We have a rental firm that leases cart tugs to warehouses and parts depots. They want a battery tug with a tiller that a worker can lead by hand, or send off alone along a route it has been taught. They'd take 150 a year. Their units hit racking and get leaned on, so whatever gets knocked should come off at the depot with hand tools. Target is €14,000 a unit, parts and labour. We have a general machine shop and an electronics bench, and the usual moulders, foundries, forges, platers, printers, sheet-metal and tube shops nearby.

It must tow 3,629 kg of carts on dry, level indoor floors, from a 950 W drive at 24 V. With light carts I want at least 1 m/s; slower is fine with a full train. With any load it should stop within 1 m, and it must brake when someone lets go of the handle. The carts have drawbar eyes for a 19 mm pin, 25 mm thick and up to 90 mm across, at heights from 165 to 215 mm. Allow for a 1,700 N snatch there, and for somebody's whole weight, 800 N, on the grips. It should last an eight-hour mixed shift and charge overnight from a wall socket.

It goes through 750 mm doors, parks in a bay 1 m deep, and turns round without carts in a 1.8 m aisle. Keep it under 250 kg, because it travels on a van's tail lift. When it drives alone it must stop for people, to ISO 3691-4, and I want emergency stops within reach of the operator and of someone beside or behind it.

## Design

**1. The full train uses up the drive's rating**

At 2% rolling resistance the carts need 3,629 × 9.81 × 0.02 = 712 N, and the tug itself about 40 N. A drive axle rated at 114 N·m on 152 mm wheels gives 750 N, so the rating is used up. The peak of 260 N·m would give 1,710 N, more than the tyres can grip. The load cases are therefore 750 N steady, a 1,700 N snatch at the hitch and 800 N on the grips.

**2. Drive at the back, steer at the front**

A driven, steered front wheel would need no differential, but the hitch pull unloads it. With 133 kg on it, a pull 190 mm up over a 530 mm wheelbase takes off 269 N. At a friction of 0.6 that leaves 622 N, which is too little.

On the rear axle the same pull adds load. With 133 kg there, the tyres slip at 963 N with the hitch at its lowest. Four 12 mm steel plates inside the rear plate, 19 kg together, provide part of that load. Without them the tyres would slip near 800 N.

The axle is a bought transaxle with motor, 21:1 gearing, differential and spring brake. Making gears and a case for 150 a year can't compete. Rubber mounts under saddles on two 10 mm rails carry it.

**3. A body that parks in one metre**

The two 12 V, 80 Ah batteries stand side by side across the body. They take 528 mm of the 602 mm between the skirts. One behind the other they would add 168 mm of length and break the 1 m limit. They sit low in a well between steering and axle.

The tiller parks upright, so it adds almost nothing to the length. The front wheel steers 90° each way. At full lock the rear wheels would turn at nearly equal and opposite speeds, which the differential can't drive, so I count on 80°. With the tiller upright the tug then sweeps about 1.55 m.

**4. One column for hand and motor**

- **Shaft:** 800 N on the grips, 0.54 m ahead of the shaft, makes 432 N·m. At the 27.7 mm thread relief that is 207 MPa, so the shaft is S355.
- **Bearings:** two 6206 bearings, 56 mm apart between centres, each take 7.7 kN from this, and about 8.3 kN with the front wheel's trail of 13 mm, against a static rating of about 11 kN.
- **Motor:** a 60 W servo gives 12 N·m after its gearbox, and an 18:54 gear pair makes about 35 N·m. Turning the front tyre on the spot, at a pessimistic friction of 0.8, needs roughly 0.8 × 806 N × 0.04 m = 26 N·m, to be tested.
- **Clutch:** it opens when a person steers. A permanently coupled motor would have to be turned through 150:1 by hand. It holds 0.7 × 150 = 105 N·m, above the 70 N·m peak.
- **Letting go:** a damped gas spring raises the tiller from anywhere in its drive zone. While someone leads the tug, an angle sensor sets the brake within 10° of upright and 5° of the lower stop.

**5. Seeing people past the front wheel**

One low scanner would be blind behind the front wheel. Two safety scanners hang under the rear edge of the battery well, scan 175 mm above the floor and cover each other's shadow. They go straight to a safety relay, which opens both contactors, sets the brake and cuts the steering torque. Cameras and range modules only navigate. No scanner looks straight back, so the relay trips if the tug reverses on its own.

Stop buttons sit on the arm, on both sides of the hood and at the left of its back.

Braking is weaker than pulling, because the carts push weight off the rear axle; about 630 N remains. Speed therefore follows load: 1.14 m/s up to 500 kg of carts, 0.5 m/s with the full train.

**6. A hitch with three heights**

Two jaws leave 29 mm for a 25 mm eye, with the pin 52 mm from the plate for a 45 mm eye radius. The plate bolts to rows of holes 25 mm apart, which puts the middle of the jaws at 165, 190 or 215 mm. As a bolted piece it can be replaced.

**7. Power and moving cables**

Controls draw 6.2 A, or 50 Ah in eight hours. The remaining 30 Ah gives at most 36 minutes at the rated 50 A, and that empties the batteries. The 10 A charger is on board.

Cables pass the batteries in side combs, so the batteries lift out freely. The tiller harness winds one and a half turns round the shaft to allow for steering. Cables to the hood cross in slack loops at its hinge.

**8. Making 150 a year without moulds**

- **Chassis, arm, post plates:** S235, laser-cut, folded where needed, welded and powder coated. Tapped holes and fits are masked.
- **Hood and front cover:** 1.5 mm DC01, folded. Moulded covers would need large tools for a small run.
- **Fascia centre, bezels, sensor holders, throttle parts:** PA12 powder prints, which allow pockets and screw bosses without tooling.
- **Fascia wings:** printed in tough resin.
- **Shafts, hubs, spacers, the fork's roller:** turned; the hubs and steering gears are also broached for their keys.
- **Handles:** 22 × 2 mm steel tube, bent to closed loops.
- **Electronics tray:** 6 mm aluminium plate, tapped for its units.
- **Bought:** transaxle, wheels, batteries, servo, scanners, controllers, gas springs, switches and fasteners.

**9. Assembly and service**

1. Weld and coat the chassis and the other weldments.
2. Fit the mains inlet from behind, then weights, brake release, scanners and transaxle from below, then the guard and rear wheels.
3. Fit the bearing housing from above and the fork from below, then gear, motor bridge, front wheel and the roller with its arms.
4. Fit hitch, electronics tray, harness and batteries.
5. Lower the front cover, already wired, over the shaft.
6. Drop the finished tiller on the shaft, push in its ring pin and connect one plug.
7. Fit the hood, its strut and check cable.

In service the hood opens with the tiller upright. The tiller comes off with its pin and plug.

**10. Check against the brief**

- **Tow 3,629 kg, 24 V, 950 W:** to be tested. It holds at 2% resistance with no continuous reserve, and needs a friction of about 0.5.
- **1 m/s with light carts:** met by calculation, 430°/s × 152 mm = 1.14 m/s.
- **Stop within 1 m:** to be tested. With 0.2 s of reaction I work out 0.9 m with 500 kg and 0.5 m with the full train.
- **Brake on letting go:** to be tested. The spring brake sets only once the tiller has risen, by up to 43°, and the 0.2 s above leave that time out. The controller must therefore brake as soon as the throttle springs back to neutral, and the distance has to be worked out with it.
- **Drawbar eyes:** met at 165, 190 and 215 mm; a drawbar in between has to be moved up or down by as much as 11 mm. That is a miss for any that can't swing, and would take a wider gap between the jaws; does the buyer have such carts?
- **1,700 N snatch:** met at the pin, 1,700 × 39 / 4 over 673 mm³ = 25 MPa, where C45 yields at about 300; the welded hitch is to be tested.
- **800 N on the grips:** shaft and bearings hold by calculation; the whole tiller is to be tested. Without a roller on the fork the tug, then 212 kg, would tip over its front and one rear wheel with the tiller turned 60°: 800 × 0.55 = 440 N·m against 212 × 9.81 × 0.145 = 302 N·m. A 40 mm steel roller between two bolted arms, 140 mm ahead of the shaft and 5 mm off the floor, catches this below the scanners' plane. At the worst turn, 80°, that leaves 800 × 0.40 = 320 N·m against 215 × 9.81 × 0.213 = 449 N·m. The roller takes about (440 − 302) / 0.153 = 902 N; even with all of it on one end, the fork's crown sees about 170 MPa of the 235 at which it yields. The roller's way over the tail lift's edge is to be tested.
- **Eight-hour shift:** missed for a mix with more than 36 minutes of full pull, and to be tested below that. Charging at breaks hardly helps a site that pulls full trains for long: an hour at 10 A adds 12 minutes. Lithium blocks of 100 Ah would leave an hour, with their own charger and some ballast; does that cover the buyer's mix?
- **Overnight charge:** to be tested. 80 Ah at 10 A takes eight hours, plus the slow finish of a lead battery; 100 Ah takes ten.
- **750 mm doors:** met, 672 mm over the stop buttons on both sides.
- **1 m bay:** met, about 0.97 m with the tiller upright, the hitch on and the fork's roller straight ahead.
- **1.8 m aisle:** met with the tiller upright, about 1.55 m. Missed with it held low, where its grips swing over slightly more than 1.8 m. Raised to 60° for the turn, it still drives and sweeps about 1.7 m; whether the operator finds room beside the grips is to be tested.
- **250 kg:** to be weighed. The pieces add up to an estimated 215 kg.
- **ISO 3691-4:** to be assessed, and stopping for people to be tested in every scanner field with the full train. The fields end at the rear tyres, so a guard for people beside the carts has still to be worked out.
- **Stops within reach:** met for the operator, on the arm. Open for both sides and rear: those buttons sit 480 to 490 mm up, below the 0.6 m that ISO 13850 recommends, and need raised mounts unless the assessment allows the height. Without the button on the hood's left side, someone there would have to reach round to the back corner.
- **Hand-tool repair:** met for tiller, hitch, wheels, roller and covers. Missed for the skirts and rear plate, which are welded. Bolted steel rubbing bars must shield both, on the right from below the hood's hinge. What holds them has still to be worked out: on the right only 34 mm are free between tyre and hinge, mostly with no skirt behind, and the tyres leave 12 mm behind the rear plate.
- **€14,000:** not costed. The bought transaxle, flat laser-cut plate and absence of moulds serve it.

The brake holds the full train on only 1.7% of slope, so ramps stay excluded.

**11. What is still missing**

The model that follows has no rubbing bars, no raised mounts for the stop buttons and no guard for people beside the carts. It keeps the lead batteries and the 29 mm between the jaws until the buyer has named the mix and the carts.

design.py (build123d, millimetres) builds the pieces and their assembly, and ends with product, the parts list, where each made piece names the folder of its shop programs. Its other words: bodies: what moves as one, the first standing still; joins: how the copies of a body hold; joints: a tree, each at 0 in the pose drawn; stops: copies that meet at the end of a range; loops: pins that close a linkage; couples: gears, screws, belts and cables; rolls: how it runs on the floor; springs: their two ends; cables: drawn only; order: each copy with the way it comes from, and how far; show: about six seconds of the product at work; along: threaded on before the wire is fixed; window: a spring in windows of both bodies; slings: cloth or cord fast to two bodies; carries: the load of its use; yearly: how many are made in a year; spec: the ratings, loads, sizes and flows of such a product; drives: what moves each axis; unit: two parts of one bought reducer or screw. Part 1 of 6:

FILE: design.py
"""Three-wheeled autonomous cart tugger with a tiller: 24 V, 950 W, tows 3,629 kg.

The origin lies on the floor under the steering axis; x runs across, y to the rear, z up.
Large chassis and cover pieces are drawn from that datum, tiller pieces from the pivot or the head, the rest from their own seats.
"""
import math
from functools import cache

from build123d import *


# ---------------------------------------------------------------- chassis
BODY_HALF, TOP = 297, 535  # hood and front cover
EDGE_BREAK, FOLD_RELIEF = 0.3, 0.5  # on sheet pieces too long for the tumbler, and beside a fold that ends at another
DECK_Z, DECK_T = 335, 6
DECK_TOP = DECK_Z + DECK_T
SKIRT_X, SKIRT_T, SKIRT_CORNER, LIP_Z = 305, 4, 28, 356
DECK_HALF = SKIRT_X - SKIRT_T
NOSE, REAR, REAR_T, REAR_FOOT = -77, 707, 10, 110
WELL_FRONT, WELL_REAR, WELL_Z, WELL_T = 68, 254, 245, 4
BOX_HALF, BOX_FRONT, BOX_Z, BOX_T = 72, -71, 288, 4
RAIL_X, RAIL_T, RAIL_FOOT = 168, 10, 70
RAIL_OUT = RAIL_X + RAIL_T
WEIGHTS, WEIGHT_T, WEIGHT_HALF, WEIGHT_STEP, WEIGHT_Z = 4, 12, 160, 80, (112, 250, 290)  # plates behind the axle that put 133 kg on the drive wheels
WEIGHT_BOLTS = [(x, z) for x in (-110, 110) for z in (135, 225)]
GUARD_T, GUARD_TOE, GUARD_HEEL, GUARD_TOP, GUARD_LEAN = 3, 361, 670, 228, 19
GUARD_BOLT_Z, GUARD_BOLT_BACK, GUARD_TAB_Y = (143, 200), 34, (440, 640)
TAB_W, TAB_H, TAB_T, TAB_HOLE = 30, 36, 6, 24
CABLE_HOLES = {"power": (50, 616, 30), "signal": (-58, 616, 30), "front": (135, 48, 16)}  # x, y, diameter
RAIL_CABLE_HOLE = (610, 260, 16)  # y, z, diameter
SCANNER_WAY = (276, 300)  # y, z where the scanners' cables turn inboard, the right one through a like hole in its rail
HITCH_PITCH, HITCH_ROWS, HITCH_BOLT_Z = 90, range(128, 254, 25), (153, 228)
HITCH_T, JAW_W, JAW_L, JAW_Z, HITCH_REACH, HITCH_PIN, HITCH_PLAY = 10, 56, 80, (166, 205), 52, 19, 0.6
R_CLIP_D, R_CLIP_DROP, LANYARD_AT, LANYARD_HOLE, PIN_EYE_Z = 4, 55, (20, 12), 4, 7  # the hitch pin's clip lies R_CLIP_DROP under its head
LATCH_SLOT = (-6, 6, 165, 215, 5)  # for a latching hitch's cable
INLET_AT, GLAND_Y, GLAND_D = (128, 292), 650, 16  # x, z on the rear plate, and the gland in the deck above it
MAINS_BOX, MAINS_FLANGE, MAINS_SCREWS = (86, 632, 254), 18, [(104, 620), (152, 620), (76, 642)]  # its side, front and floor

# ---------------------------------------------------------------- wheels and transaxle
AXLE_Y, REAR_R, TRACK_HALF = 543, 152, 262  # the treads pass the rear plate at 12 mm
FRONT_R, TRAIL = 112, 13
STUD_CIRCLE, STUD_ANGLE, RIM_BOLT_CIRCLE = 71.4, 40, 104
HUB_X, HUB_BORE, HUB_KEY, HUB_KEY_L = 207, 20, 6, 32
HUB_NECK, HUB_FLANGE, HUB_BOSS, HUB_RECESS = 44, 88, 50, 27
HUB_BACK, HUB_SEAT, HUB_END, HUB_FLOOR = 43, 53, 65, 55  # along the axle from the shaft's shoulder
MOUNT_X, MOUNT_L, MOUNT_SIZE, MOUNT_CORE, MOUNT_BOLT = 150, 32, 56, 48, 54
MOUNT_FLANGE, MOUNT_FLANGE_T, SHOULDER_T = 68, 3, 6  # side loads pass from the case's shoulders through the mounts' flanges into clamps and saddles
SADDLE_T, CLAMP_T, MOUNT_SQUEEZE = 10, 6, 0.6  # the clamp squeezes the rubber by 13%
GEAR_X, GEAR_FACE, RING_TEETH, PINION_TEETH, HELIX_TURN = -96, 30, 84, 4, 8
MOTOR_OFFSET, MOTOR_ANGLE, MOTOR_D, MOTOR_X, BRAKE_X, LEVER_X = 78, 20, 114, -61, 97, 124
MOTOR_Y, MOTOR_Z = -MOTOR_OFFSET * math.cos(math.radians(MOTOR_ANGLE)), MOTOR_OFFSET * math.sin(math.radians(MOTOR_ANGLE))
BEVEL_TEETH, BEVEL_R, NEEDLE_X = 16, 24, 162
JOURNAL, JOURNAL_X = (12, 8, 10), 18  # the pinion's outer needle bearing, and its distance from the ring gear's middle
CUP_X, CUP_FLOOR, CUP_RIM, CUP_D = RAIL_OUT + 3, RAIL_OUT + 9, RAIL_OUT + 21, 72  # a cup on each end of the axle tube shrouds an encoder ring and carries its reader
RELEASE_X, RELEASE_Z, RELEASE_TIP, RELEASE_D, RELEASE_PULL = 138, 237, 28, 6, 20
RELEASE_HOOK, RELEASE_BEND, FRONT_GUIDE_Y, GUIDE_Y, GUIDE_T, BLOCK_T, BLOCK_FOOT = 28, 9, 105, 140, 4, 10, 9
RELEASE_FLOAT, LEVER_HALF, LEVER_LUG_R = 8, 11, 36  # the rod floats so far past each end of its stroke while the transaxle rocks in its rubber
READER_REACH, READER_PITCH = 17, 28  # from an encoder reader's face to its screws, and between them
WHEEL_RING, STEER_RING = (63.66, 0.5), (81.49, 0.6)  # encoder rings: diameter and air gap

# ---------------------------------------------------------------- steering
FORK_HALF, FORK_W, FORK_T, FORK_TOP, FORK_FOOT, FORK_BEND = 56, 70, 8, 272, 100, 10
FRONT_HUB_HALF = 32
SLIDE_IN = 0.2  # a side, for the front wheel in its fork, the roller's sleeve between its arms and the pivot sleeve in the arm; their bolts close it
ROLLER_Y, ROLLER_Z, ROLLER_ARM_T, ROLLER_ARM_TOP, ROLLER_BOLTS = -140, 25, 8, 165, [(-22, 112), (-22, 152)]  # 5 off the floor, and all below the scanners' plane
ROLLER, ROLLER_SLEEVE = (40, 20.3, 2 * FORK_HALF - 2), (20, 10.5, 2 * (FORK_HALF - SLIDE_IN))  # diameter, bore, length
SHAFT_D, SHAFT_SPIGOT, SHAFT_COLLAR, SHAFT_STEM, SHAFT_NUT = 30, 25, 37, 28, (44, 11)
BEARING_Z, BEARING_D, BEARING_W, BEARING_GAP = 294, 62, 16, 40  # 6206
UPPER_BEARING_Z = BEARING_Z + BEARING_W + BEARING_GAP
HOUSING_D, HOUSING_FOOT, HOUSING_TOP, HOUSING_FLANGE, HOUSING_FLANGE_T, HOUSING_CIRCLE = 76, 287, 370, 112, 10, 95
HOUSING_SCREWS = 6
MODULE, GEAR_TEETH, STEER_PINION_TEETH, BACKLASH = 2, 54, 18, 0.12
GEAR_FOOT, GEAR_Z, GEAR_W, GEAR_TOP, GEAR_HUB, GEAR_KEY_L = UPPER_BEARING_Z + BEARING_W, 376, 16, 426, 45, 32
SERVO_X = -MODULE * (GEAR_TEETH + STEER_PINION_TEETH) / 2
PINION_Z, PINION_W, PINION_HUB, PINION_L, SERVO_SHAFT = 374, 19, 28, 29, 12
BRIDGE_Z, BRIDGE_T, BRIDGE_POSTS, SERVO_CIRCLE = DECK_TOP + 60, 6, [(x, s * y) for x, y in ((62, 36), (-108, 36)) for s in (1, -1)], 47
BRIDGE_TOP = BRIDGE_Z + BRIDGE_T
BRIDGE_X, BRIDGE_HALF, GEAR_GUARD_FOOT = (-120, 74), 60, 18
SERVO_L, CLUTCH_Z, SERVO_PLUGS = 123, (48, 68), {"clutch": 58, "motor": 98}  # from the gear motor's flange
STEER_RANGE, STOP_SIZE, STOP_REACH = 90, (22, 40, 12), 60
POST_D, POST_COLLAR, POST_FOOT, POST_TOP, RING_PIN_Z = 34, 46, 520, 610, 565
POST_HEAD, POST_PILOT, POST_SPIGOT, POST_LAND = 10, 21, (24, 14), 6.5  # the post's solid head passes through its base, with land all round for a 5 mm fillet below and a 4 mm one above
SHAFT_TOP = POST_TOP - POST_HEAD  # the floor of the post's bore sits on the shaft's end, which lines up the holes for the ring pin
HARNESS_COLLAR, HARNESS_COLLAR_Z = (45, 16), 503  # DIN 705; the harness is tied to it, so that the post lifts off freely

# ---------------------------------------------------------------- tiller: u along the arm, v square to it; s along the head, h above its handles
PIVOT_Z, ARM_ANGLE, HEAD_ANGLE, HEAD_U, HEAD_V = 664, 33.5, 10, 476, -9
ARM_HALF, ARM_T, ARM_TOP, ARM_FOOT, ARM_TAIL, CHEEK_R, ARM_END = 42, 3, 26, -45, -90, 87, 12
ARM_IN, NEST = ARM_HALF - ARM_T, 0.25  # NEST: room for paint and bend where one fold goes into another
CAP_HALF = ARM_HALF + NEST + ARM_T
CAP_NOSE, CAP_FOOT, TAIL_BOLT_U = 20, -14, -79
TIE_U, TIE_T, TIE_SCREW, UNDER_FROM, UNDER_TO = (98, 295, 440), 4, 28, 86, 470
PIVOT_HALF, PIVOT_D, BUSH_D, BUSH_L, BUSH_FLANGE = ARM_IN - SLIDE_IN, 20, 23, 11.5, (30, 1.5)
THRUST_D, THRUST_T, SHIM_T, PIVOT_FLOAT = 28, 2, 0.5, 0.1  # each shim is picked from 0.1 to 1 mm, to leave the welded post this float a side
CHEEK_T, CHEEK_FRONT, CHEEK_BACK, BASE_FRONT = 8, -51, 20, -24  # the post's cheeks and base
CHEEK_X = PIVOT_HALF - THRUST_T - SHIM_T - PIVOT_FLOAT - BUSH_FLANGE[1] - CHEEK_T
BASE_WINDOW = (-60, -42, -16, 16, 3)  # under the tail cap; the post's base enters it when the tiller is upright
SHELF_Z, SHELF_T, HARNESS_SOCKET, HARNESS_PLUG_L = 630, 4, (10, -39), 48  # the tiller unplugs between the post's cheeks, above the front cover
TAIL_PAD, ARM_STOP = (20, 30, 4), (400, -8)  # the rubber that meets the post, and the stop button on the arm's right side
TILT_D, TILT_W, TILT_COLLAR, TILT_SCREWS = 40, 12, (30, 8), [(s * 8, -27) for s in (1, -1)]  # the angle sensor round the pivot sleeve
ROTOR_SCREW_X = TILT_W + 0.5 + TILT_COLLAR[1] / 2 - CHEEK_X  # a screw in the arm's web stands in the fork of the sensor's rotor
EYE_HALF, EYE_PLAY, LUG_T, LUG_REACH = 4, 0.3, 4, 35  # for the gas springs' eyes
SPRING_FOOT, SPRING_HEAD, SPRING_X = (32, -21.5), (236, -12), CHEEK_X - EYE_PLAY - EYE_HALF
ARM_LUG_X = (CHEEK_X, SPRING_X - EYE_HALF - EYE_PLAY - LUG_T)  # a lug on each side of the gas spring's head
SPRING_PIN = 8  # its hole in the cheek is reamed, so that the pin of the gas spring's foot stands square
HEAD_HALF, HEAD_T, HEAD_FOOT, HEAD_TOP, HEAD_NOSE, HEAD_BOLTS = ARM_IN - NEST, 2, -32, 45, 183, [(-2, 21), (-2, -21)]
HEAD_IN = HEAD_HALF - HEAD_T
LID_T, LID_SKIRT, LID_SCREW = 1.5, 12, (28, 39)
LID_POST = (26, 25)
GRIP_S, HANDLE_D, HANDLE_WALL, HANDLE_R, SLEEVE_D, SLEEVE_SCREW, SLEEVE_TILT = 142, 22, 2, 44, 30.5, 9, 50
SLEEVE_BORE, SLEEVE_MOUTH, HANDLE_SCREW = HANDLE_D + 0.6, HANDLE_D + 2.4, (5, 25)
HANDLE_PATH = [(GRIP_S, 2, 0), (GRIP_S, 69, 0), (112, 213, -27), (-4, 196, -24), (0, 62, 0), (0, 2, 0)]  # s, x, h
HANDLE_COLLAR = (26, 10)  # on each loop's rear leg, against the arm
GRIP_FROM, GRIP_L, GRIP_FLUTES = 5, 95, 10
WHEEL_D, WHEEL_L, WHEEL_HUB, WHEEL_X, THROTTLE_RANGE = 62, 43, 25, HEAD_HALF + 0.5, 30
LINK_R, LINK_D, LINK_BORE, LINK_L, LINK_MIDDLE, LINK_SOCKET = 20, 5, 3.2, 20, 35, 2  # spacers set the places of thumbwheels and yokes
LINK_ROD, LINK_INSERT, LINK_WEB = (3, 100), (4, 6), 5.5  # two threaded rods clamp that stack
YOKE_T, YOKE_BORE, MAGNET, MAGNET_R, SENSOR_R = 8, 32, (5, 30), 25.5, 27
YOKE_X = LINK_MIDDLE / 2 - LINK_SOCKET + YOKE_T / 2  # the middle of each yoke
LINK_END = YOKE_X + YOKE_T / 2 - LINK_SOCKET + LINK_L
CAGE_R, CAGE_HALF, CAGE_LID_T, CAGE_SCREWS = 24, 7.5, 3, [(-39, 4), (-39, -4)]
BLADE_T, BLADE_SLOT, FINGER_TIP = 3, 5, 30  # the slot is wider than the throttle's float, and the fingers pass the spring's far side
CENTRING_SPRING = (0.6, 8, 24)  # wire, outside, fitted length
KEY_AT, BELLY_H, MODE_S, SPEED_S, LAMP_S, SCREEN_S = (48, -11), -9, 165, 60, 35, 114
BELLY_DEPTH = 20
HEAD_BOARD, HEAD_BOARD_S, HEAD_BOARD_HOLES, HEAD_BOARD_LIFT = (94, 50), 71, [(x, y) for x in (-22, 24) for y in (-20, 20)], 8

# ---------------------------------------------------------------- covers and fascia
SKIN = 1.5
COVER_FRONT, COVER_REAR, COVER_CORNER, COVER_HOLE, COVER_NECK = -68, 54, 20, 65, 158
COVER_BOLT_X, COVER_BOLT_Y, SIDE_SENSOR, EARTH_STUD = 96, -27, (-1, 410), (6, 362)
HOOP_T, HOOP_HALF, HOOP_DEPTH, HOOP_LEG_X, HOOP_LEG_W, HOOP_FOOT, HOOP_SCREW_Y = 3, 250, 22, 222, 24, 24, 39  # under the front cover's rear edge
HOOD_FRONT, HOOD_BREAK, HOOD_HEEL = 58, 657, 703
HOOD_FLANGE = 30  # folded down from the top's front edge, which it carries
HOOD_LEAN = math.degrees(math.atan2(HOOD_HEEL - HOOD_BREAK, TOP - DECK_TOP))
TRIM_BASE, TRIM_H, TRIM_HALF, TRIM_Y = 3, 10, 3, (62, 696)  # rubber on the hood's free edge, behind the lip
HOOD_FOOT = DECK_TOP + TRIM_BASE
REAR_STOP, AERIAL_AT, LOCK_AT = (235, 490), (-120, 490), (225, 400)  # x, z on the hood's back
SIDE_STOP = (300, 480)  # y, z on the hood's right side, clear of the towed carts
LEFT_STOP = (500, 480)  # y, z on its left side, behind the charger; carts on a drawbar of over 460 can't reach it
LOCK_D, LOCK_FLAT, LOCK_L, CAM_L, CAM_W, CAM_T, CAM_LAP, KEEPER_T = 19, 16, 20, 45, 16, 2, 8, 4
HAND_SLOT, TOP_SLOT = (347, 430, 492, 520), (22, 606, 639)
HINGE_Z, HINGE_Y, HINGE_L, HINGE_LEAF, HINGE_T, HINGE_KNUCKLE, HINGE_SCREWS = 358, 360, 600, 20, 1.2, 5.6, range(-290, 291, 145)
HINGE_HOLE = 4.8  # ISO 273 coarse for M4, as the outer screws lie 580 apart
HINGE_X = -SKIRT_X - HINGE_KNUCKLE / 2
STRUT_Y, STRUT_FOOT_X, STRUT_HEAD_Z, STRUT_L, STRUT_STROKE = 645, 90, 465, 485, 200  # no cable crosses the plane that it swings in
CHECK_L, CHECK_D, CHECK_HEAD, CHECK_FOOT = 400, 3, (-200, 450), (40, 670)  # the wire rope that stops the hood: length between its eyes, x, z on the hood's back and x, y on the deck
CHECK_EYE, CHECK_FERRULE, CHECK_SLACK, CHECK_BEND = (14, 2), (6, 10, 26), (-155, -95, -35, 432), 30  # with the hood shut its slack stands in a bow behind the strut
FASCIA_T, FASCIA_FOOT, FASCIA_LAP, FASCIA_SEAM = 4, 436, 3, 104
FASCIA_FRONT, FASCIA_SIDE, FASCIA_TOP = COVER_FRONT - FASCIA_T, BODY_HALF + FASCIA_T, TOP + FASCIA_LAP
WING_X, WING_ANGLE, WING_REAR, WING_CREASE, WING_SLOPE, WING_WALL, WING_RIM = 170, 42, 49, 507, 0.47, 10, 16
WINDOW, WINDOW_PITCH, WINDOW_Z, CORNER_S, CORNER_Z = (58, 15), 68, 455.5, 96, 521
WINDOW_X = {1: 206.5, -1: -175}
WING_SCREWS = {1: [(114, 520), (114, 460)], -1: [(-114, 520), (-114, 474)]}
HOLDER_SCREWS, HOLDER_SCREW_Z = {1: (149, 173, 193, 217), -1: (-129, -155, -195, -221)}, 420
CORNER_SCREWS, CORNER_SCREW_D = (-49, -25, 0, 25), 28.5
WING_BOSS_Z = 504
CENTRE_SCREWS = [(s * 93, z) for s in (1, -1) for z in (523, 471)]
DEPTH_AT, DEPTH_SCREWS, DEPTH_SCREW_Z, DEPTH_SIZE = (5, 485), (-36, -18, 37, 55), 463, (140, 18, 22)
RANGER = (62, 12, 20)
FISHEYE_X, FISHEYE_Z, BEZEL_D, BEZEL_T, BEZEL_SCREWS = 242, 410, 42, 3, [(-6, 9), (6, -9), (11.5, 11.5), (-11.5, -11.5)]
PILOT_HOLE, BROW_HALF, BROW_T, BROW_BEVEL = (-47, 391), 98, 7, 9
LED_X, LED_Y, LED_SIZE, LED_H, LED_PITCH, LED_POST = 138, 3, 71, 18, 8.2, 22

# ---------------------------------------------------------------- electrics
SCANNER, SCANNER_BODY, SCANNER_WINDOW, SCANNER_D = (80, 80, 95), 45, (68, 52), 6  # its case, the height of its body, its window's diameters, and its cable
SCANNER_X, SCANNER_Y, SCANNER_Z = (90, -235), 254, WELL_Z - 3  # both hang head down and scan 175 above the floor; the left one stands inboard of the release rod, the right one far out, to see behind the front wheel's shadow
SCANNER_SCREWS, SCANNER_PEGS, HANGER_W, HANGER_T = [(x, z) for x in (-20, 20) for z in (10, 36)], [(x, 23) for x in (-15, 15)], 60, 4  # the release rod is lifted in between the left hanger and the saddle
BATTERY, BATTERY_X, BATTERY_POST = (260, 168, 208), 134, (100, 55)  # BCI group 24
BATTERY_Y, BATTERY_Z = (WELL_FRONT + WELL_REAR) / 2, WELL_Z + WELL_T
BATTERY_TOP, BATTERY_BOLT_X, BATTERY_CLAMP_T, BATTERY_PLAY = BATTERY_Z + BATTERY[2], 273, 2, 2
PAD, PAD_X, PAD_SQUEEZE = (100, 30, 6), 208, 2  # foam under the clamp takes up the batteries' difference in height
CLAMP_Z = BATTERY_TOP + PAD[2] - PAD_SQUEEZE
TRAY, TRAY_T, BUFFER_H, BUFFERS = (275, 266, 612), 6, 20, [(x, y) for x in (-258, 258) for y in (280, 598)]
TRAY_TOP = DECK_TOP + BUFFER_H + TRAY_T
IO_BOARD, IO_BOARD_AT, IO_BOARD_HOLES, IO_BOARD_LIFT = (130, 90), (-40, 550), [(x, y) for x in (-60, 60) for y in (-40, 40)], 10
IO_SOCKETS = {  # x, y, turn
    "supply": (46, -37, 0), "converter": (32, -37, 0), "driver": (16, -37, 0), "tiller": (-10, -37, 0), "computer": (-36, -37, 0), "horn": (-48, -37, 0), "stop": (-58, -20, 90),
    "right encoder": (-40, 37, 0), "left encoder": (-18, 37, 0), "brake": (4, 37, 0), "contactor": (24, 37, 0), "charger": (40, 37, 0), "controller": (58, 16.5, 90), "relay": (58, -12, 90),
}
HEAD_SOCKETS = {
    "harness": (-42, 0, 90), "tilt": (-34, -12, 90), "stop": (-34, 12, 90),
    "key": (-12, 20, 0), "speed": (-3, 20, 0), "belly": (12, 20, 0), "lamp": (-12, -20, 0), "screen": (0, -20, 0), "mode": (14, -20, 0),
}
CHANNEL_X, NOSE_WAY, COMB_Y, COMB_FLOOR, COMB_SCREW = 282, 64, (110, 200), 6, 12  # the cables' ways past the batteries
DECK_EARTHS, TRAY_EARTH, HOOD_EARTH, RAIL_EARTH = [(-240, 672), (284, 540), (268, 40)], (250, 540), (672, 392), (655, 280)
HARNESS_AT, HARNESS_D, CLIP_U, CLIP_X, BRIDGE_CLIP, CLIP_H = (21, -16), 6, (325, 400), -16, (36, 50), 5.5  # the tiller's harness
MAINS_D, MAINS_CLIPS = 7, [(234, 570), (234, 505)]  # the mains lead is clamped to the tray
P_CLIP_WALL, P_CLIP_FOOT, P_CLIP_REACH = 2.3, 1.8, 8.5  # band and rubber, both legs, and from the cable's side to the screw
TRAY_CLIPS, WALL_CLIPS, ROOF_CLIPS = [(-264, 430), (-250, 460)], [(555, 450), (580, 450)], [(s * 150, 585) for s in (1, -1)]  # for the stop buttons' cable and the aerial's
EAVE_CLIPS = [(-262, 450), (-205, 450)]  # under the hood's top, to and from the stop button on its side
SCANNER_CLIP_X, SCANNER_CLIP_Y = (-59, -100), (380, 490)  # under the deck
PLUG_H = 10  # from a board's underside to where the cable leaves its plug
RESET_AT, RESET_KNOB_Y, RESET_EAR = (99, 280), 0, 22
EAR_T, EAR_OUT, SOCKET_H = 3, 7, 8
CONTACTOR = (56, 50, 62), {"in": (8, -14, 8), "out": (8, 14, 8), "coil": (-16, -17, 4), "mirror": (-16, -6, 3), "tap": (-16, 14, 3)}  # the tap lies on the outgoing stud
UNITS = {  # place, case (x, y, height), and sockets (x, y, cable diameter)
    "Charger": ((240, 372, TRAY_TOP), (60, 130, 112), {"mains": (0, 48, 7), "plus": (-14, -48, 4), "minus": (12, -48, 4), "inhibit": (0, 20, 3)}),
    "Main breaker": ((160, 320, TRAY_TOP), (50, 70, 45), {"in": (8, -24, 8), "out": (8, 24, 8), "charge": (-14, -24, 4), "control": (-14, 24, 4)}),
    "Fuse block": ((116, 318, TRAY_TOP), (28, 70, 36), {"charge in": (-7, -26, 4), "charge out": (7, -10, 4), "control in": (-7, 26, 4), "control out": (-7, -9, 4), "steering in": (7, 10, 5), "steering out": (-7, 9, 5)}),
    "Contactor": ((160, 415, TRAY_TOP), *CONTACTOR),
    "Second contactor": ((100, 415, TRAY_TOP), *CONTACTOR),
    "Precharge resistor": ((48, 535, TRAY_TOP), (28, 50, 16), {"in": (0, -16, 3), "out": (0, 16, 3)}),
    "Traction controller": ((150, 535, TRAY_TOP), (150, 110, 45), {"B+": (18, -38, 8), "B-": (-20, -38, 8), "M1": (-44, 25, 8), "M2": (-26, 25, 8), "tap": (-55, -38, 5), "signal": (-58, -5, 5)}),
    "Minus bus": ((70, 315, TRAY_TOP), (56, 60, 30), {"in": (-12, -18, 8), "out": (12, 18, 8), "charge": (14, -18, 4), "control": (-14, 18, 4), "steering": (-18, 2, 5)}),
    "Safety relay": ((44, 420, TRAY_TOP), (46, 80, 80), {"coil": (11, -32, 4), "stops": (11, -19, 5), "mirror 1": (11, -6, 3), "mirror 2": (11, 6, 3), "tiller stop": (11, 19, 4), "board": (11, 32, 5),
                                                         "tilt": (-11, -32, 3), "right scanner": (-11, -9, 6), "left scanner": (-11, 4, 6), "right encoder": (-11, 16, 4), "left encoder": (-11, 27, 4)}),
    "Steering driver": ((-25, 335, TRAY_TOP), (70, 95, 30), {"plus": (20, 32, 5), "minus": (20, 2, 5), "bus": (-10, 32, 4), "motor": (-18, -32, 6), "clutch": (-24, -12, 4), "encoder": (16, -32, 4)}),
    "Converter": ((-25, 445, TRAY_TOP), (80, 60, 30), {"in": (20, 15, 4), "out": (-25, 0, 4)}),
    "Computer": ((-165, 385, TRAY_TOP), (150, 170, 60), {"power": (62, 50, 4), "bus": (62, 72, 4), "radio": (0, 72, 4), "sensors": (40, -72, 6)}),
    "Radio": ((-155, 555, TRAY_TOP), (56, 70, 24), {"data": (0, -22, 4), "aerial": (0, 20, 5)}),
    "Horn": ((-215, 545, TRAY_TOP), (44, 44, 30), {"coil": (0, -12, 3)}),
    "Sensor hub": ((74, 10, TOP - SKIN), (76, 44, 26), {**{k: (-30 + 12 * (k % 6), -12 + 12 * (k // 6), 3) for k in range(17) if k not in (8, 9)}, "up": (30, 12, 6)}),  # it hangs under the front cover's top
}

RIGHT, LEFT, BACK, FORE, UP, DOWN = (-1, 0, 0), (1, 0, 0), (0, 1, 0), (0, -1, 0), (0, 0, 1), (0, 0, -1)
CUT, KEEP = Mode.SUBTRACT, Mode.INTERSECT
SIDES = (1, -1)


# ================================================================ sketches and features
def sin(a):
    return math.sin(math.radians(a))


def cos(a):
    return math.cos(math.radians(a))


def tan(a):
    return math.tan(math.radians(a))


def polar(r, a):
    return r * cos(a), r * sin(a)


def circle_of(d, count, start=0):
    return [polar(d / 2, start + 360 * k / count) for k in range(count)]


def plan(z):
    """Sketch plane for (x, y); it extrudes up."""
    return Plane.XY.offset(z)


def side(x):
    """Sketch plane for (y, z); it extrudes along +x."""
    return Plane.YZ.offset(x)


def front(y):
    """Sketch plane for (x, z); it extrudes along -y."""
    return Plane.XZ.offset(-y)


def at(point, axis=UP, across=None):
    """A place whose z points along axis."""
    return Location(Plane(origin=point, z_dir=axis, x_dir=across))


def outline(plane, points):
    """A closed outline; a third number rounds that corner."""
    with BuildSketch(plane) as sketch:
        Polygon(*[p[:2] for p in points], align=None)
        for x, y, r in (p for p in points if len(p) == 3):
            fillet(sketch.vertices().sort_by_distance((x, y, 0))[0], r)
    return sketch.sketch


def oblong(plane, a0, a1, b0, b1, r=0):
    return outline(plane, [(a, b, r) if r else (a, b) for a, b in ((a0, b0), (a1, b0), (a1, b1), (a0, b1))])


def bent(plane, points, t, r):
    """The section of a sheet: points follow one face, the metal lies to their left, and bends have the inside radius r."""
    ps = [Vector(*p) for p in points]
    ways = [(b - a).normalized() for a, b in zip(ps, ps[1:])]
    near, far = [], []
    for p, a, b in zip(ps, [ways[0], *ways], [*ways, ways[-1]]):
        q = p + Vector(-a.Y - b.Y, a.X + b.X) * (t / (1 + a.dot(b)))
        turn = a.cross(b).Z
        radii = ((), ()) if abs(turn) < 1e-9 else ((r + t,), (r,)) if turn > 0 else ((r,), (r + t,))
        near.append((p.X, p.Y, *radii[0]))
        far.append((q.X, q.Y, *radii[1]))
    return outline(plane, near + far[::-1])


def spun(points):
    """Half section (r, z) of a round piece, to revolve about z."""
    return outline(Plane.XZ, points)


def block(x0, x1, y0, y1, z0, z1, mode=Mode.ADD):
    with Locations(((x0 + x1) / 2, (y0 + y1) / 2, (z0 + z1) / 2)):
        Box(abs(x1 - x0), abs(y1 - y0), abs(z1 - z0), mode=mode)


def boss(plane, points, d, length, mode=Mode.ADD):
    """Round bosses at points of a plane, standing out from it."""
    with Locations(*[plane.location * Pos(x, y, length / 2) for x, y in points]):
        Cylinder(d / 2, abs(length), mode=mode)


def holes(plane, points, d, depth):
    boss(plane, points, d, depth, CUT)


def break_edges(sheet, size, holes_too=False):
    """Breaks a sheet piece's outline and windows on both faces; a size of 0 leaves them as the laser cuts them."""
    beside = {}
    for face in sheet.faces():
        for edge in face.edges():
            beside.setdefault(edge, []).append(face)
    smooth = [edge for edge, faces in beside.items() if faces[0].normal_at(edge @ 0.5).dot(faces[-1].normal_at(edge @ 0.5)) > 0.999]
    skin = list(sheet.faces().sort_by(SortBy.AREA)[-2:])
    for face in skin:  # from both sides of the largest panel on over the bends
        skin += [other for edge in face.edges() if edge in smooth for other in beside[edge] if other not in skin]
    if size:
        chamfer([edge for face in skin for edge in face.edges() if edge not in smooth and (holes_too or not edge.is_closed)], size)


def arc_slot(plane, centre, r, middle, half, width):
    with BuildSketch(plane) as sketch:
        with BuildLine(mode=Mode.PRIVATE) as path:
            CenterArc(centre, r, middle - half, 2 * half)
        SlotArc(path.edges()[0], width)
    return sketch.sketch


def toothed(plane, count, flank, phase=0):
    """A wheel of straight-flanked teeth; flank lists (radius, half thickness) from root to tip."""
    return outline(plane, [polar(r, (k + phase) * 360 / count + s * math.degrees(w / r)) for k in range(count) for s in (-1, 1) for r, w in flank[::-s]])


def involute(plane, teeth):
    """Spur teeth of MODULE, 20 degrees, with a tooth on +x."""
    pitch = MODULE * teeth / 2
    base, root, tip = pitch * cos(20), pitch - 1.25 * MODULE, pitch + MODULE

    def half(r):
        a = math.acos(min(base / r, 1))
        return math.degrees((math.pi * MODULE / 2 - BACKLASH) / (2 * pitch) + tan(20) - math.radians(20) - math.tan(a) + a)

    radii = [max(base, root) + (tip - max(base, root)) * k / 4 for k in range(5)]
    with BuildSketch(plane) as sketch:
        with BuildLine():
            for a in (360 * k / teeth for k in range(teeth)):
                for s in SIDES:
                    Spline(*[polar(r, a + s * half(r)) for r in radii])
                    if root < base:
                        Line(polar(root, a + s * half(base)), polar(base, a + s * half(base)))
                ThreePointArc(polar(tip, a - half(tip)), polar(tip, a), polar(tip, a + half(tip)))
                ThreePointArc(polar(root, a + half(root)), polar(root, a + 180 / teeth), polar(root, a + 360 / teeth - half(root)))
        make_face()
    return sketch.sketch


def rounded_path(points, r):
    """Straights between the points, joined by bends of radius r."""
    ps = [Vector(*p) for p in points]
    with BuildLine() as path:
        start = ps[0]
        for a, b, c in zip(ps, ps[1:], ps[2:]):
            come, go = (b - a).normalized(), (c - b).normalized()
            back = r * tan(come.get_angle(go) / 2)
            Line(start, b - come * back)
            TangentArc(b - come * back, b + go * back, tangent=come)
            start = b + go * back
        Line(start, ps[-1])
    return Wire(path.edges())


# The tiller's frames: x is u or s, y lies across the vehicle, z is v or h.
HEAD_DROP = ARM_ANGLE - HEAD_ANGLE
ARM = at((0, 0, PIVOT_Z), (0, sin(ARM_ANGLE), cos(ARM_ANGLE)), (0, -cos(ARM_ANGLE), sin(ARM_ANGLE)))
HEAD = ARM * Location((HEAD_U, 0, HEAD_V), (0, HEAD_DROP, 0))
AXLE = Pos(0, AXLE_Y, REAR_R)
MESH = at((GEAR_X, 0, 0), LEFT, (0, MOTOR_Y, MOTOR_Z))  # the ring gear's middle, x toward the motor


def world(frame, *point):
    return tuple((frame * Pos(*point)).position)


def head_to_arm(s, h):
    return HEAD_U + s * cos(HEAD_DROP) + h * sin(HEAD_DROP), HEAD_V - s * sin(HEAD_DROP) + h * cos(HEAD_DROP)


def arm_to_post(u, v):
    return -u * cos(ARM_ANGLE) + v * sin(ARM_ANGLE), u * sin(ARM_ANGLE) + v * cos(ARM_ANGLE)


def diagonal(s, d, hand=1):
    """A point of the plan: s along a wing's slanted face, d behind it."""
    return hand * (WING_X + s * cos(WING_ANGLE) - d * sin(WING_ANGLE)), FASCIA_FRONT + s * sin(WING_ANGLE) + d * cos(WING_ANGLE)


def guard_y(z):
    """The inner face of the guard's leaning front."""
    return GUARD_TOE - (z - RAIL_FOOT) * tan(GUARD_LEAN)


def unit_ears(name):
    (length, width, _) = UNITS[name][1]
    return [(x, s * (width / 2 + EAR_OUT)) for s in SIDES for x in ((-length / 2 + 10, length / 2 - 10) if length > 120 else (0,))]


def unit_place(name):
    return at(UNITS[name][0], DOWN, BACK) if name == "Sensor hub" else Pos(UNITS[name][0])


def unit_screws(name):
    return [world(unit_place(name), x, y, 0) for x, y in unit_ears(name)]


def slope_y(z):
    """The outer face of the hood's leaning back."""
    return HOOD_BREAK + (TOP - z) * tan(HOOD_LEAN)


def on_slope(x, z):
    """A place on the hood's back that faces outward; its y points down the slope."""
    return at((x, slope_y(z), z), (0, cos(HOOD_LEAN), sin(HOOD_LEAN)), LEFT)


def reader_screws(ring):
    return [(ring[0] / 2 + ring[1] + READER_REACH, s * READER_PITCH / 2) for s in SIDES]


HOUSING_SCREW_AT = circle_of(HOUSING_CIRCLE, HOUSING_SCREWS)
GEAR_GUARD_SCREWS = [(x + s * (GEAR_GUARD_FOOT - 6), 0) for x, s in zip(BRIDGE_X, (-1, 1))]
COMBS = [(s * CHANNEL_X, y) for s in SIDES for y in COMB_Y]
HITCH_HOLES = [(s * HITCH_PITCH / 2, z) for s in SIDES for z in HITCH_ROWS]
HOOP_SCREWS = [(s * HOOP_LEG_X, HOOP_SCREW_Y) for s in SIDES]
MAINS_CLIP_SCREWS = [(x + MAINS_D / 2 + P_CLIP_REACH, y) for x, y in MAINS_CLIPS]
BRIDGE_CLIP_SCREW = (BRIDGE_CLIP[0], BRIDGE_CLIP[1] - HARNESS_D / 2 - P_CLIP_REACH)


# ================================================================ chassis weldment
def make_deck():
    corner = SKIRT_CORNER - SKIRT_T
    top = plan(DECK_TOP)
    with BuildPart() as deck:
        extrude(outline(plan(DECK_Z), [(-DECK_HALF, NOSE + SKIRT_T, corner), (DECK_HALF, NOSE + SKIRT_T, corner), (DECK_HALF, REAR), (-DECK_HALF, REAR)]), DECK_T)
        a, b = BATTERY_X + BATTERY[0] / 2 + BATTERY_PLAY, BATTERY[1] / 2 + BATTERY_PLAY
        extrude(oblong(top, -a, a, BATTERY_Y - b, BATTERY_Y + b, 4), -DECK_T, mode=CUT)  # for the batteries
        holes(top, [(0, 0)], HOUSING_D + 0.6, -DECK_T)
        holes(top, HOUSING_SCREW_AT + BRIDGE_POSTS + BUFFERS + DECK_EARTHS + [CHECK_FOOT] + [(s * BATTERY_BOLT_X, BATTERY_Y) for s in SIDES], 6, -DECK_T)
        holes(top, GEAR_GUARD_SCREWS + MAINS_SCREWS + [(x, y + COMB_SCREW) for x, y in COMBS], 4, -DECK_T)
        holes(top, HOOP_SCREWS, 6.6, -DECK_T)
        holes(top, [(INLET_AT[0], GLAND_Y)], GLAND_D + 0.4, -DECK_T)
        for x, y, d in CABLE_HOLES.values():
            holes(top, [(x, y)], d, -DECK_T)
    return deck.part


def skirt(edge_break):
    """Half of the lip round the deck, which drops beside the battery well."""
    with BuildPart() as half:
        extrude(bent(plan(WELL_Z), [(0, NOSE), (SKIRT_X, NOSE), (SKIRT_X, REAR)], SKIRT_T, SKIRT_CORNER - SKIRT_T), LIP_Z - WELL_Z)
        extrude(outline(side(-1), [(NOSE - 1, WELL_Z - 1), (WELL_FRONT, WELL_Z - 1), (WELL_FRONT, DECK_Z, 22), (NOSE - 1, DECK_Z)]), SKIRT_X + 2, mode=CUT)
        extrude(outline(side(0), [(WELL_REAR, WELL_Z - 1), (REAR + 1, WELL_Z - 1), (REAR + 1, DECK_Z), (WELL_REAR, DECK_Z, 6)]), SKIRT_X + 1, mode=CUT)
        break_edges(half, edge_break)
    return half.part


def make_left_skirt(edge_break=EDGE_BREAK):
    return skirt(edge_break)


def make_right_skirt(edge_break=EDGE_BREAK):
    with BuildPart() as right:
        add(mirror(skirt(edge_break), Plane.YZ, mode=Mode.PRIVATE))
        holes(side(-SKIRT_X), [(HINGE_Y + y, HINGE_Z - 11) for y in HINGE_SCREWS], 4, SKIRT_T)  # for the hinge
    return right.part


def make_battery_well():
    with BuildPart() as well:
        extrude(bent(side(-DECK_HALF), [(WELL_FRONT, DECK_Z), (WELL_FRONT, WELL_Z), (WELL_REAR, WELL_Z), (WELL_REAR, DECK_Z)], WELL_T, WELL_T), 2 * DECK_HALF)
        holes(front(WELL_FRONT), [(RESET_AT[0], RESET_AT[1] + s * RESET_EAR) for s in SIDES], 4, -WELL_T)
    return well.part


def make_box_wall():
    with BuildPart() as wall:
        extrude(bent(plan(BOX_Z), [(-BOX_HALF, WELL_FRONT), (-BOX_HALF, BOX_FRONT), (BOX_HALF, BOX_FRONT), (BOX_HALF, WELL_FRONT)], BOX_T, BOX_T), DECK_Z - BOX_Z)
    return wall.part


def make_box_floor():
    x, y = BOX_HALF - BOX_T, BOX_FRONT + BOX_T
    with BuildPart() as floor:
        extrude(outline(plan(0), [(-x, y, BOX_T), (x, y, BOX_T), (x, WELL_FRONT), (-x, WELL_FRONT)]), BOX_T)
        holes(plan(0), [(0, 0)], HOUSING_D + 0.6, BOX_T)
    return floor.part


def make_rail(edge_break=EDGE_BREAK):
    """One of two plates that carry the transaxle; it is slotted from below for the axle tube."""
    slot, back = 22, GUARD_T + 0.5
    with BuildPart() as rail:
        extrude(outline(side(0), [(WELL_REAR, DECK_Z), (WELL_REAR, WELL_Z), (guard_y(WELL_Z) + back, WELL_Z, 10), (GUARD_TOE + back, RAIL_FOOT, 4), (AXLE_Y - slot, RAIL_FOOT), (AXLE_Y - slot, REAR_R + slot, slot - 2),
                                  (AXLE_Y + slot, REAR_R + slot, slot - 2), (AXLE_Y + slot, RAIL_FOOT), (GUARD_HEEL, RAIL_FOOT), (REAR, REAR_FOOT + 10), (REAR, DECK_Z)]), RAIL_T)
        holes(side(0), [(guard_y(z) + GUARD_BOLT_BACK, z) for z in GUARD_BOLT_Z] + [RAIL_EARTH], 6, RAIL_T)
        holes(side(0), [RAIL_CABLE_HOLE[:2], SCANNER_WAY], RAIL_CABLE_HOLE[2], RAIL_T)
        break_edges(rail, edge_break)
    return rail.part


def make_rear_plate(edge_break=EDGE_BREAK):
    face = front(REAR_T)
    with BuildPart() as plate:
        extrude(outline(face, [(-SKIRT_X, REAR_FOOT, 12), (SKIRT_X, REAR_FOOT, 12), (SKIRT_X, LIP_Z, 1), (-SKIRT_X, LIP_Z, 1)]), REAR_T)
        holes(face, HITCH_HOLES + WEIGHT_BOLTS, 10, REAR_T)  # hitch heights, and for the traction weights
        holes(face, [(s * x, 215) for s in SIDES for x in (195, 265)], 11, REAR_T)  # for wide hitches
        extrude(oblong(face, *LATCH_SLOT), REAR_T, mode=CUT)
        holes(face, [INLET_AT], 40.4, REAR_T)
        break_edges(plate, edge_break, holes_too=True)  # its spare holes lie open to the hand
    return plate.part


def make_saddle():
    # It stands out from a rail over the axle's rubber mount
    with BuildPart() as saddle:
        extrude(oblong(plan(0), -MOUNT_L / 2, RAIL_X - MOUNT_X, -MOUNT_BOLT - 16, MOUNT_BOLT + 16), SADDLE_T)
        holes(plan(0), [(0, s * MOUNT_BOLT) for s in SIDES], 10, SADDLE_T)
    return saddle.part


def make_tab():
    # A tapped tab for the front cover or the guard
    with BuildPart() as tab:
        extrude(outline(plan(0), [(-TAB_W / 2, 0), (TAB_W / 2, 0), (TAB_W / 2, TAB_H, 8), (-TAB_W / 2, TAB_H, 8)]), TAB_T)
        holes(plan(0), [(0, TAB_HOLE)], 6, TAB_T)
    return tab.part


def make_rod_guide():
    drop = WELL_Z - RELEASE_Z
    with BuildPart() as guide:
        extrude(outline(plan(0), [(-12, -drop), (12, -drop), (12, 9, 8), (-12, 9, 8)]), GUIDE_T)
        holes(plan(0), [(0, 0)], RELEASE_D + 0.8, GUIDE_T)
    return guide.part


def make_steering_stop():
    # One is welded on the fork's crown; it meets the two under the steering box
    width, length, t = STOP_SIZE
    with BuildPart() as stop:
        extrude(oblong(plan(0), -width / 2, width / 2, -length / 2, length / 2, 2), t)
    return stop.part


def make_lug():
    # It takes a gas spring's pin: one on the deck, and two as a fork in the arm
    with BuildPart() as lug:
        extrude(outline(plan(0), [(-18, -LUG_REACH), (18, -LUG_REACH), (11, 12, 9), (-11, 12, 9)]), LUG_T)
        holes(plan(0), [(0, 0)], 8.3, LUG_T)
    return lug.part

def make_keeper():
    # The hood lock's cam swings under its nose
    lock = on_slope(*LOCK_AT)
    under, over, throat = -CAM_W / 2 - 0.5, -CAM_W / 2 - 12, -LOCK_L - CAM_T - 2.5
    hook = [(*world(lock, 0, y, z)[1:], r) for y, z, r in ((under, throat, 1), (under, 6 - LOCK_L, 1), (over, 6 - LOCK_L, 4), (over, throat - 16, 8))]
    with BuildPart() as keeper:
        extrude(outline(side(0), [(hook[0][0] + (hook[0][1] - DECK_TOP) * tan(HOOD_LEAN), DECK_TOP), *hook, (hook[-1][0], DECK_TOP)]), KEEPER_T)
    return keeper.part


def make_scanner_hanger():
    # It is welded under the deck behind the battery well, and carries a safety scanner by its back
    half = HANGER_W / 2
    with BuildPart() as hanger:
        extrude(outline(plan(0), [(-half, SCANNER_Z - DECK_Z), (half, SCANNER_Z - DECK_Z), (half, SCANNER_BODY + 1, 6), (-half, SCANNER_BODY + 1, 6)]), HANGER_T)
        holes(plan(0), SCANNER_SCREWS, 5.5, HANGER_T)
        holes(plan(0), SCANNER_PEGS, 4.4, HANGER_T)
    return hanger.part


# ================================================================ bolted to the chassis
def make_axle_clamp():
    # A hat that presses a rubber mount up against its saddle
    half, foot, reach = MOUNT_SIZE / 2, -MOUNT_SIZE / 2, MOUNT_BOLT + 16
    with BuildPart() as clamp:
        extrude(bent(side(-MOUNT_L / 2), [(reach, half), (half, half), (half, foot), (-half, foot), (-half, half), (-reach, half)], CLAMP_T, CLAMP_T), MOUNT_L)
        holes(plan(half), [(0, s * MOUNT_BOLT) for s in SIDES], 11, -CLAMP_T)
    return clamp.part


def make_drive_guard(edge_break=EDGE_BREAK):
    """A floor and a leaning front under the transaxle, with two ears outside the rails."""
    t, out, slope = GUARD_T, RAIL_OUT + GUARD_T, (GUARD_TOP - RAIL_FOOT) / cos(GUARD_LEAN)
    along = Plane(origin=(0, GUARD_TOE, RAIL_FOOT), x_dir=LEFT, z_dir=(0, -sin(GUARD_LEAN), cos(GUARD_LEAN)))
    with BuildPart() as guard:
        extrude(bent(side(t + FOLD_RELIEF - RAIL_OUT), [(GUARD_HEEL, RAIL_FOOT), (GUARD_TOE, RAIL_FOOT), (guard_y(GUARD_TOP), GUARD_TOP)], t, t), 2 * (RAIL_OUT - t - FOLD_RELIEF))
        extrude(bent(along.offset(10), [(-out, 48), (-out, -t), (out, -t), (out, 48)], t, t), slope - 10)
        for s in SIDES:
            holes(side(s * RAIL_OUT), [(guard_y(z) + GUARD_BOLT_BACK, z) for z in GUARD_BOLT_Z], 7, s * t)
        holes(plan(RAIL_FOOT), [(s * (RAIL_X - TAB_HOLE), y) for s in SIDES for y in GUARD_TAB_Y], 7, -t)
        break_edges(guard, edge_break)
    return guard.part


def make_traction_weight():
    # A stack of these stands between the rails, inside the rear plate and round the mains box
    foot, step, top = WEIGHT_Z
    with BuildPart() as weight:
        extrude(outline(front(0), [(x, z, 6) for x, z in ((-WEIGHT_HALF, foot), (WEIGHT_HALF, foot), (WEIGHT_HALF, step), (WEIGHT_STEP, step), (WEIGHT_STEP, top), (-WEIGHT_HALF, top))]), WEIGHT_T)
        holes(front(0), HITCH_HOLES + WEIGHT_BOLTS, 12, WEIGHT_T)
        extrude(oblong(front(0), *LATCH_SLOT), WEIGHT_T, mode=CUT)
    return weight.part


def make_mains_box():
    # With the deck, the rear plate and the left rail it shuts in the inlet's terminals and the earth bolt
    (x, y, z), t, left, back = MAINS_BOX, SKIN, RAIL_X - 0.5, REAR - 0.5
    top, relief = DECK_Z - t, 2 * t + 0.5
    with BuildPart() as box:
        extrude(bent(front(back), [(x - MAINS_FLANGE, top), (x, top), (x, z), (left, z)], t, t), back - y - relief)
        extrude(bent(side(x + relief), [(y - MAINS_FLANGE, top), (y, top), (y, z), (y + MAINS_FLANGE, z)], t, t), left - x - relief)
        block(x, x + t, y + t, y + relief, z + relief, DECK_Z - relief)
        block(x + t + 0.3, x + relief, y, y + t, z + relief, DECK_Z - relief)
        holes(plan(top), MAINS_SCREWS, 4.5, t)
    return box.part


def make_hitch_plate():
    with BuildPart() as plate:
        extrude(oblong(front(HITCH_T), -HITCH_PITCH / 2 - 17, HITCH_PITCH / 2 + 17, HITCH_BOLT_Z[0] - 17, HITCH_BOLT_Z[1] + 17, 8), HITCH_T)
        holes(front(HITCH_T), [(s * HITCH_PITCH / 2, z) for s in SIDES for z in HITCH_BOLT_Z], 11, HITCH_T)
    return plate.part


def make_hitch_jaw():
    half = JAW_W / 2
    with BuildPart() as jaw:
        extrude(outline(plan(0), [(-half, 0), (half, 0), (half, JAW_L, half - 2), (-half, JAW_L, half - 2)]), HITCH_T)
        holes(plan(0), [(0, HITCH_REACH)], HITCH_PIN + HITCH_PLAY, HITCH_T)
        holes(plan(0), [(s * LANYARD_AT[0], LANYARD_AT[1]) for s in SIDES], LANYARD_HOLE, HITCH_T)
    return jaw.part


HITCH_PIN_PROFILE = [(HITCH_PIN / 2 - 3, -72), (HITCH_PIN / 2, -64), (HITCH_PIN / 2, 0), (15, 0), (16, 1), (16, 12), (14, 14)]


def make_hitch_pin():
    with BuildPart() as pin:
        revolve(spun([(0, HITCH_PIN_PROFILE[0][1]), *HITCH_PIN_PROFILE, (0, HITCH_PIN_PROFILE[-1][1])]), Axis.Z)
        holes(side(-HITCH_PIN), [(0, -R_CLIP_DROP)], R_CLIP_D + 0.5, 2 * HITCH_PIN)  # for a DIN 11024 clip
        holes(side(-HITCH_PIN), [(0, PIN_EYE_Z)], LANYARD_HOLE, 2 * HITCH_PIN)
    return pin.part


RELEASE_PATH = [(0, RELEASE_TIP, 0), (0, AXLE_Y + MOTOR_Y, 0), (-RELEASE_HOOK, AXLE_Y + MOTOR_Y, 0)]


def make_release_rod():
    """The ball knob pulls it; its hook lies in the brake's lever."""
    with BuildPart() as rod:
        with BuildSketch(front(RELEASE_PATH[0][1])):
            Circle(RELEASE_D / 2)
        sweep(path=rounded_path(RELEASE_PATH, RELEASE_BEND))
    return rod.part


def make_rod_block():
    # It floats between two guides, and slides under the well so that the hook can't turn out of the lever
    with BuildPart() as slider:
        extrude(oblong(plan(0), -12, 12, -BLOCK_FOOT, WELL_Z - RELEASE_Z - 0.8, 1), BLOCK_T)
        holes(plan(0), [(0, 0)], RELEASE_D + 0.1, BLOCK_T)
        holes(front(0), [(0, BLOCK_T / 2)], 4, BLOCK_FOOT)
    return slider.part


def make_cable_comb():
    # The cables that pass the batteries are pushed into its slot, one above the other
    half, slot, height = 5.6, 3.2, 35
    with BuildPart() as comb:
        block(-half, half, -5, 5, 0, height)
        block(-half, half, 5, COMB_SCREW + 6, 0, 3)
        extrude(outline(front(5), [(s * x, z) for s in SIDES for x, z in ((slot, COMB_FLOOR), (slot, height - 4), (1.8, height - 2), (slot, height))[::s]]), 10, mode=CUT)
        holes(plan(0), [(0, COMB_SCREW)], 4.5, 3)
    return comb.part


def make_battery_clamp():
    with BuildPart() as clamp:
        extrude(bent(side(-BATTERY_BOLT_X - 8), [(-18, 16), (-18, 0), (18, 0), (18, 16)], BATTERY_CLAMP_T, BATTERY_CLAMP_T), 2 * BATTERY_BOLT_X + 16)
        holes(plan(0), [(s * BATTERY_BOLT_X, 0) for s in SIDES], 7, BATTERY_CLAMP_T)
    return clamp.part


TRAY_UNITS = [name for name, (place, _, _) in UNITS.items() if place[2] == TRAY_TOP]
IO_POSTS = [(IO_BOARD_AT[0] + x, IO_BOARD_AT[1] + y) for x, y in IO_BOARD_HOLES]


def make_tray():
    with BuildPart() as tray:
        extrude(oblong(plan(0), -TRAY[0], TRAY[0], TRAY[1], TRAY[2], 8), TRAY_T)
        for x, y, d in (CABLE_HOLES["signal"], CABLE_HOLES["power"]):
            extrude(oblong(plan(0), x - d + 5, x + d - 5, y - d / 2, y + d, 6), TRAY_T, mode=CUT)
        holes(plan(0), BUFFERS, 6.6, TRAY_T)
        holes(plan(0), [p[:2] for name in TRAY_UNITS for p in unit_screws(name)] + [TRAY_EARTH], 4, TRAY_T)
        holes(plan(0), IO_POSTS, 3, TRAY_T)
        holes(plan(0), MAINS_CLIP_SCREWS, 5, TRAY_T)
    return tray.part


def board(size, screws):
    with BuildPart() as bare:
        extrude(oblong(plan(0), -size[0] / 2, size[0] / 2, -size[1] / 2, size[1] / 2), 1.6)
        holes(plan(0), screws, 3.2, 1.6)
    return bare.part


def make_io_board():
    return board(IO_BOARD, IO_BOARD_HOLES)


def make_head_board():
    return board(HEAD_BOARD, HEAD_BOARD_HOLES)


# ================================================================ wheels
HUB_INNER = [(HUB_NECK / 2 - 1, 0), (HUB_NECK / 2, 1), (HUB_NECK / 2, HUB_BACK), (HUB_FLANGE / 2 - 1, HUB_BACK), (HUB_FLANGE / 2, HUB_BACK + 1)]
HUB_OUTER = [(HUB_FLANGE / 2, HUB_SEAT - 1), (HUB_FLANGE / 2 - 1, HUB_SEAT), (HUB_BOSS / 2, HUB_SEAT), (HUB_BOSS / 2, HUB_END - 1), (HUB_BOSS / 2 - 1, HUB_END)]
HUB_KEYWAY = HUB_BORE / 2 + 2.8  # DIN 6885


def make_hub():
    with BuildPart() as hub:
        revolve(spun([*HUB_INNER, *HUB_OUTER, (HUB_RECESS / 2, HUB_END), (HUB_RECESS / 2, HUB_FLOOR), (HUB_BORE / 2, HUB_FLOOR), (HUB_BORE / 2, 0.5), (HUB_BORE / 2 + 0.5, 0)]), Axis.Z)
        block(0, HUB_KEYWAY, -HUB_KEY / 2, HUB_KEY / 2, 0, HUB_FLOOR, CUT)
        holes(plan(HUB_BACK), circle_of(STUD_CIRCLE, 4, STUD_ANGLE), 8, HUB_SEAT - HUB_BACK)
    return hub.part


def both_sides(half):
    """A section that is the same on both sides of z = 0."""
    return [*half, *[(p[0], -p[1], *p[2:]) for p in half[::-1] if p[1]]]


REAR_SEAT = [(70, 0), (76, 14), (76, 35), (85, 39)]


def make_rear_rim():
    """Two pressed halves, sold bolted together."""
    with BuildPart() as rim:
        revolve(spun(both_sides([*REAR_SEAT, (85, 42), (74, 38, 4), (73.5, 15), (65, 2, 6), (HUB_BOSS / 2 + 0.2, 2)])), Axis.Z)
        holes(plan(-2), circle_of(STUD_CIRCLE, 4, STUD_ANGLE), 8.6, 4)
        with BuildSketch(plan(-6)):
            with Locations(*circle_of(RIM_BOLT_CIRCLE, 5, 32)):
                RegularPolygon(5.7, 6)
        extrude(amount=13)
        boss(plan(0), circle_of(RIM_BOLT_CIRCLE, 5, 32), 6, 10)
    return rim.part


def tread(plane_r, across, lean, count, phase, shape, depth):
    """A row of tread blocks whose tops lie at plane_r, round a tyre about z."""
    blocks = []
    for k in range(count):
        a = (k + phase) * 360 / count
        top = Plane(origin=(*polar(plane_r, a), across), x_dir=(-sin(a), cos(a), 0), z_dir=(*polar(cos(lean), a), sin(lean)))
        blocks.append(Solid.extrude(Face(Wire.make_polygon([top.from_local_coords(p) for p in shape])), -top.z_dir * depth))
    return blocks


def make_rear_tyre():
    stud = [(-11, 0), (-5, -7), (5, -7), (11, 0), (5, 7), (-5, 7)]
    lug = [(-4.5, -7), (4.5, -7), (4.5, 7), (-4.5, 7)]
    with BuildPart() as tyre:
        revolve(spun(both_sides([*REAR_SEAT, (88, 43), (112, 49, 60), (137, 44), (143.5, 34), (REAR_R - 5.5, 12)])), Axis.Z)
        for r, half in ((96, 45.8), (127, 46.8)):  # rings on the sidewalls
            revolve(oblong(Plane.XZ, r - 1, r + 1, -half, half), Axis.Z)
        add([b for z, drop, lean, phase in ((0, 0, 0, 0), (13.5, 0.6, 4, 0.5), (-13.5, 0.6, -4, 0.5), (27, 2.2, 9, 0), (-27, 2.2, -9, 0)) for b in tread(REAR_R - drop, z, lean, 32, phase, stud, 8)]
            + [b for s in SIDES for b in tread(REAR_R - 8, s * 41.5, s * 42, 56, 0.25, lug, 6)])
    return tyre.part


FRONT_SEAT = [(46, 0), (51, 10), (51, 27), (57, 30)]


def make_front_rim():
    half = FRONT_HUB_HALF
    with BuildPart() as rim:
        revolve(spun(both_sides([*FRONT_SEAT, (57, 33), (49, 29.5, 3), (48.5, 11), (42, 2, 5), (23, 2), (23, half), (19.985, half), (19.985, half - 12), (17, half - 12)])), Axis.Z)
    return rim.part


def make_front_tyre():
    chevron = [(-5.8, -7), (-2.8, 0), (-5.8, 7), (4.6, 7), (7.6, 0), (4.6, -7)]
    with BuildPart() as tyre:
        revolve(spun(both_sides([*FRONT_SEAT, (60, 34), (80, 39, 45), (96, 33), (104, 20), (FRONT_R - 3.5, 6)])), Axis.Z)
        add([b for s in SIDES for z, drop, lean, phase in ((7.8, 0.7, 6, 0), (23, 5.5, 27, 0.5)) for b in tread(FRONT_R - drop, s * z, s * lean, 48, phase, chevron, 6)])
    return tyre.part


AXLE_BUSH_L = FORK_HALF - FORK_T - FRONT_HUB_HALF - SLIDE_IN
AXLE_BUSH_PROFILE = [(8, -11.5), (8.48, -10.5), (8.48, 0), (11.5, 0), (12, 0.5), (12, AXLE_BUSH_L - 2), (10, AXLE_BUSH_L)]
AXLE_BORE, AXLE_SPACER_BORE, AXLE_SPACER_HALF = 10.5, 13, FRONT_HUB_HALF - 12
AXLE_SPACER_PROFILE = [(16.5, AXLE_SPACER_HALF - 3.5), (16, AXLE_SPACER_HALF - 3), (12, AXLE_SPACER_HALF - 3), (12, AXLE_SPACER_HALF - 0.4), (11.6, AXLE_SPACER_HALF)]


def make_axle_bush():
    # It enters a 6203 and reaches to the fork's leg, with a lead-in
    with BuildPart() as bush:
        revolve(spun([*AXLE_BUSH_PROFILE, (AXLE_BORE / 2, AXLE_BUSH_L), (AXLE_BORE / 2, AXLE_BUSH_PROFILE[0][1])]), Axis.Z)
    return bush.part


def tube_profile(d, length):
    return [(d / 2 - 0.4, 0), (d / 2, 0.4), (d / 2, length - 0.4), (d / 2 - 0.4, length)]


def sleeve(d, bore, length):
    with BuildPart() as tube:
        revolve(spun([(bore / 2, 0), *tube_profile(d, length), (bore / 2, length)]), Axis.Z)
    return tube.part
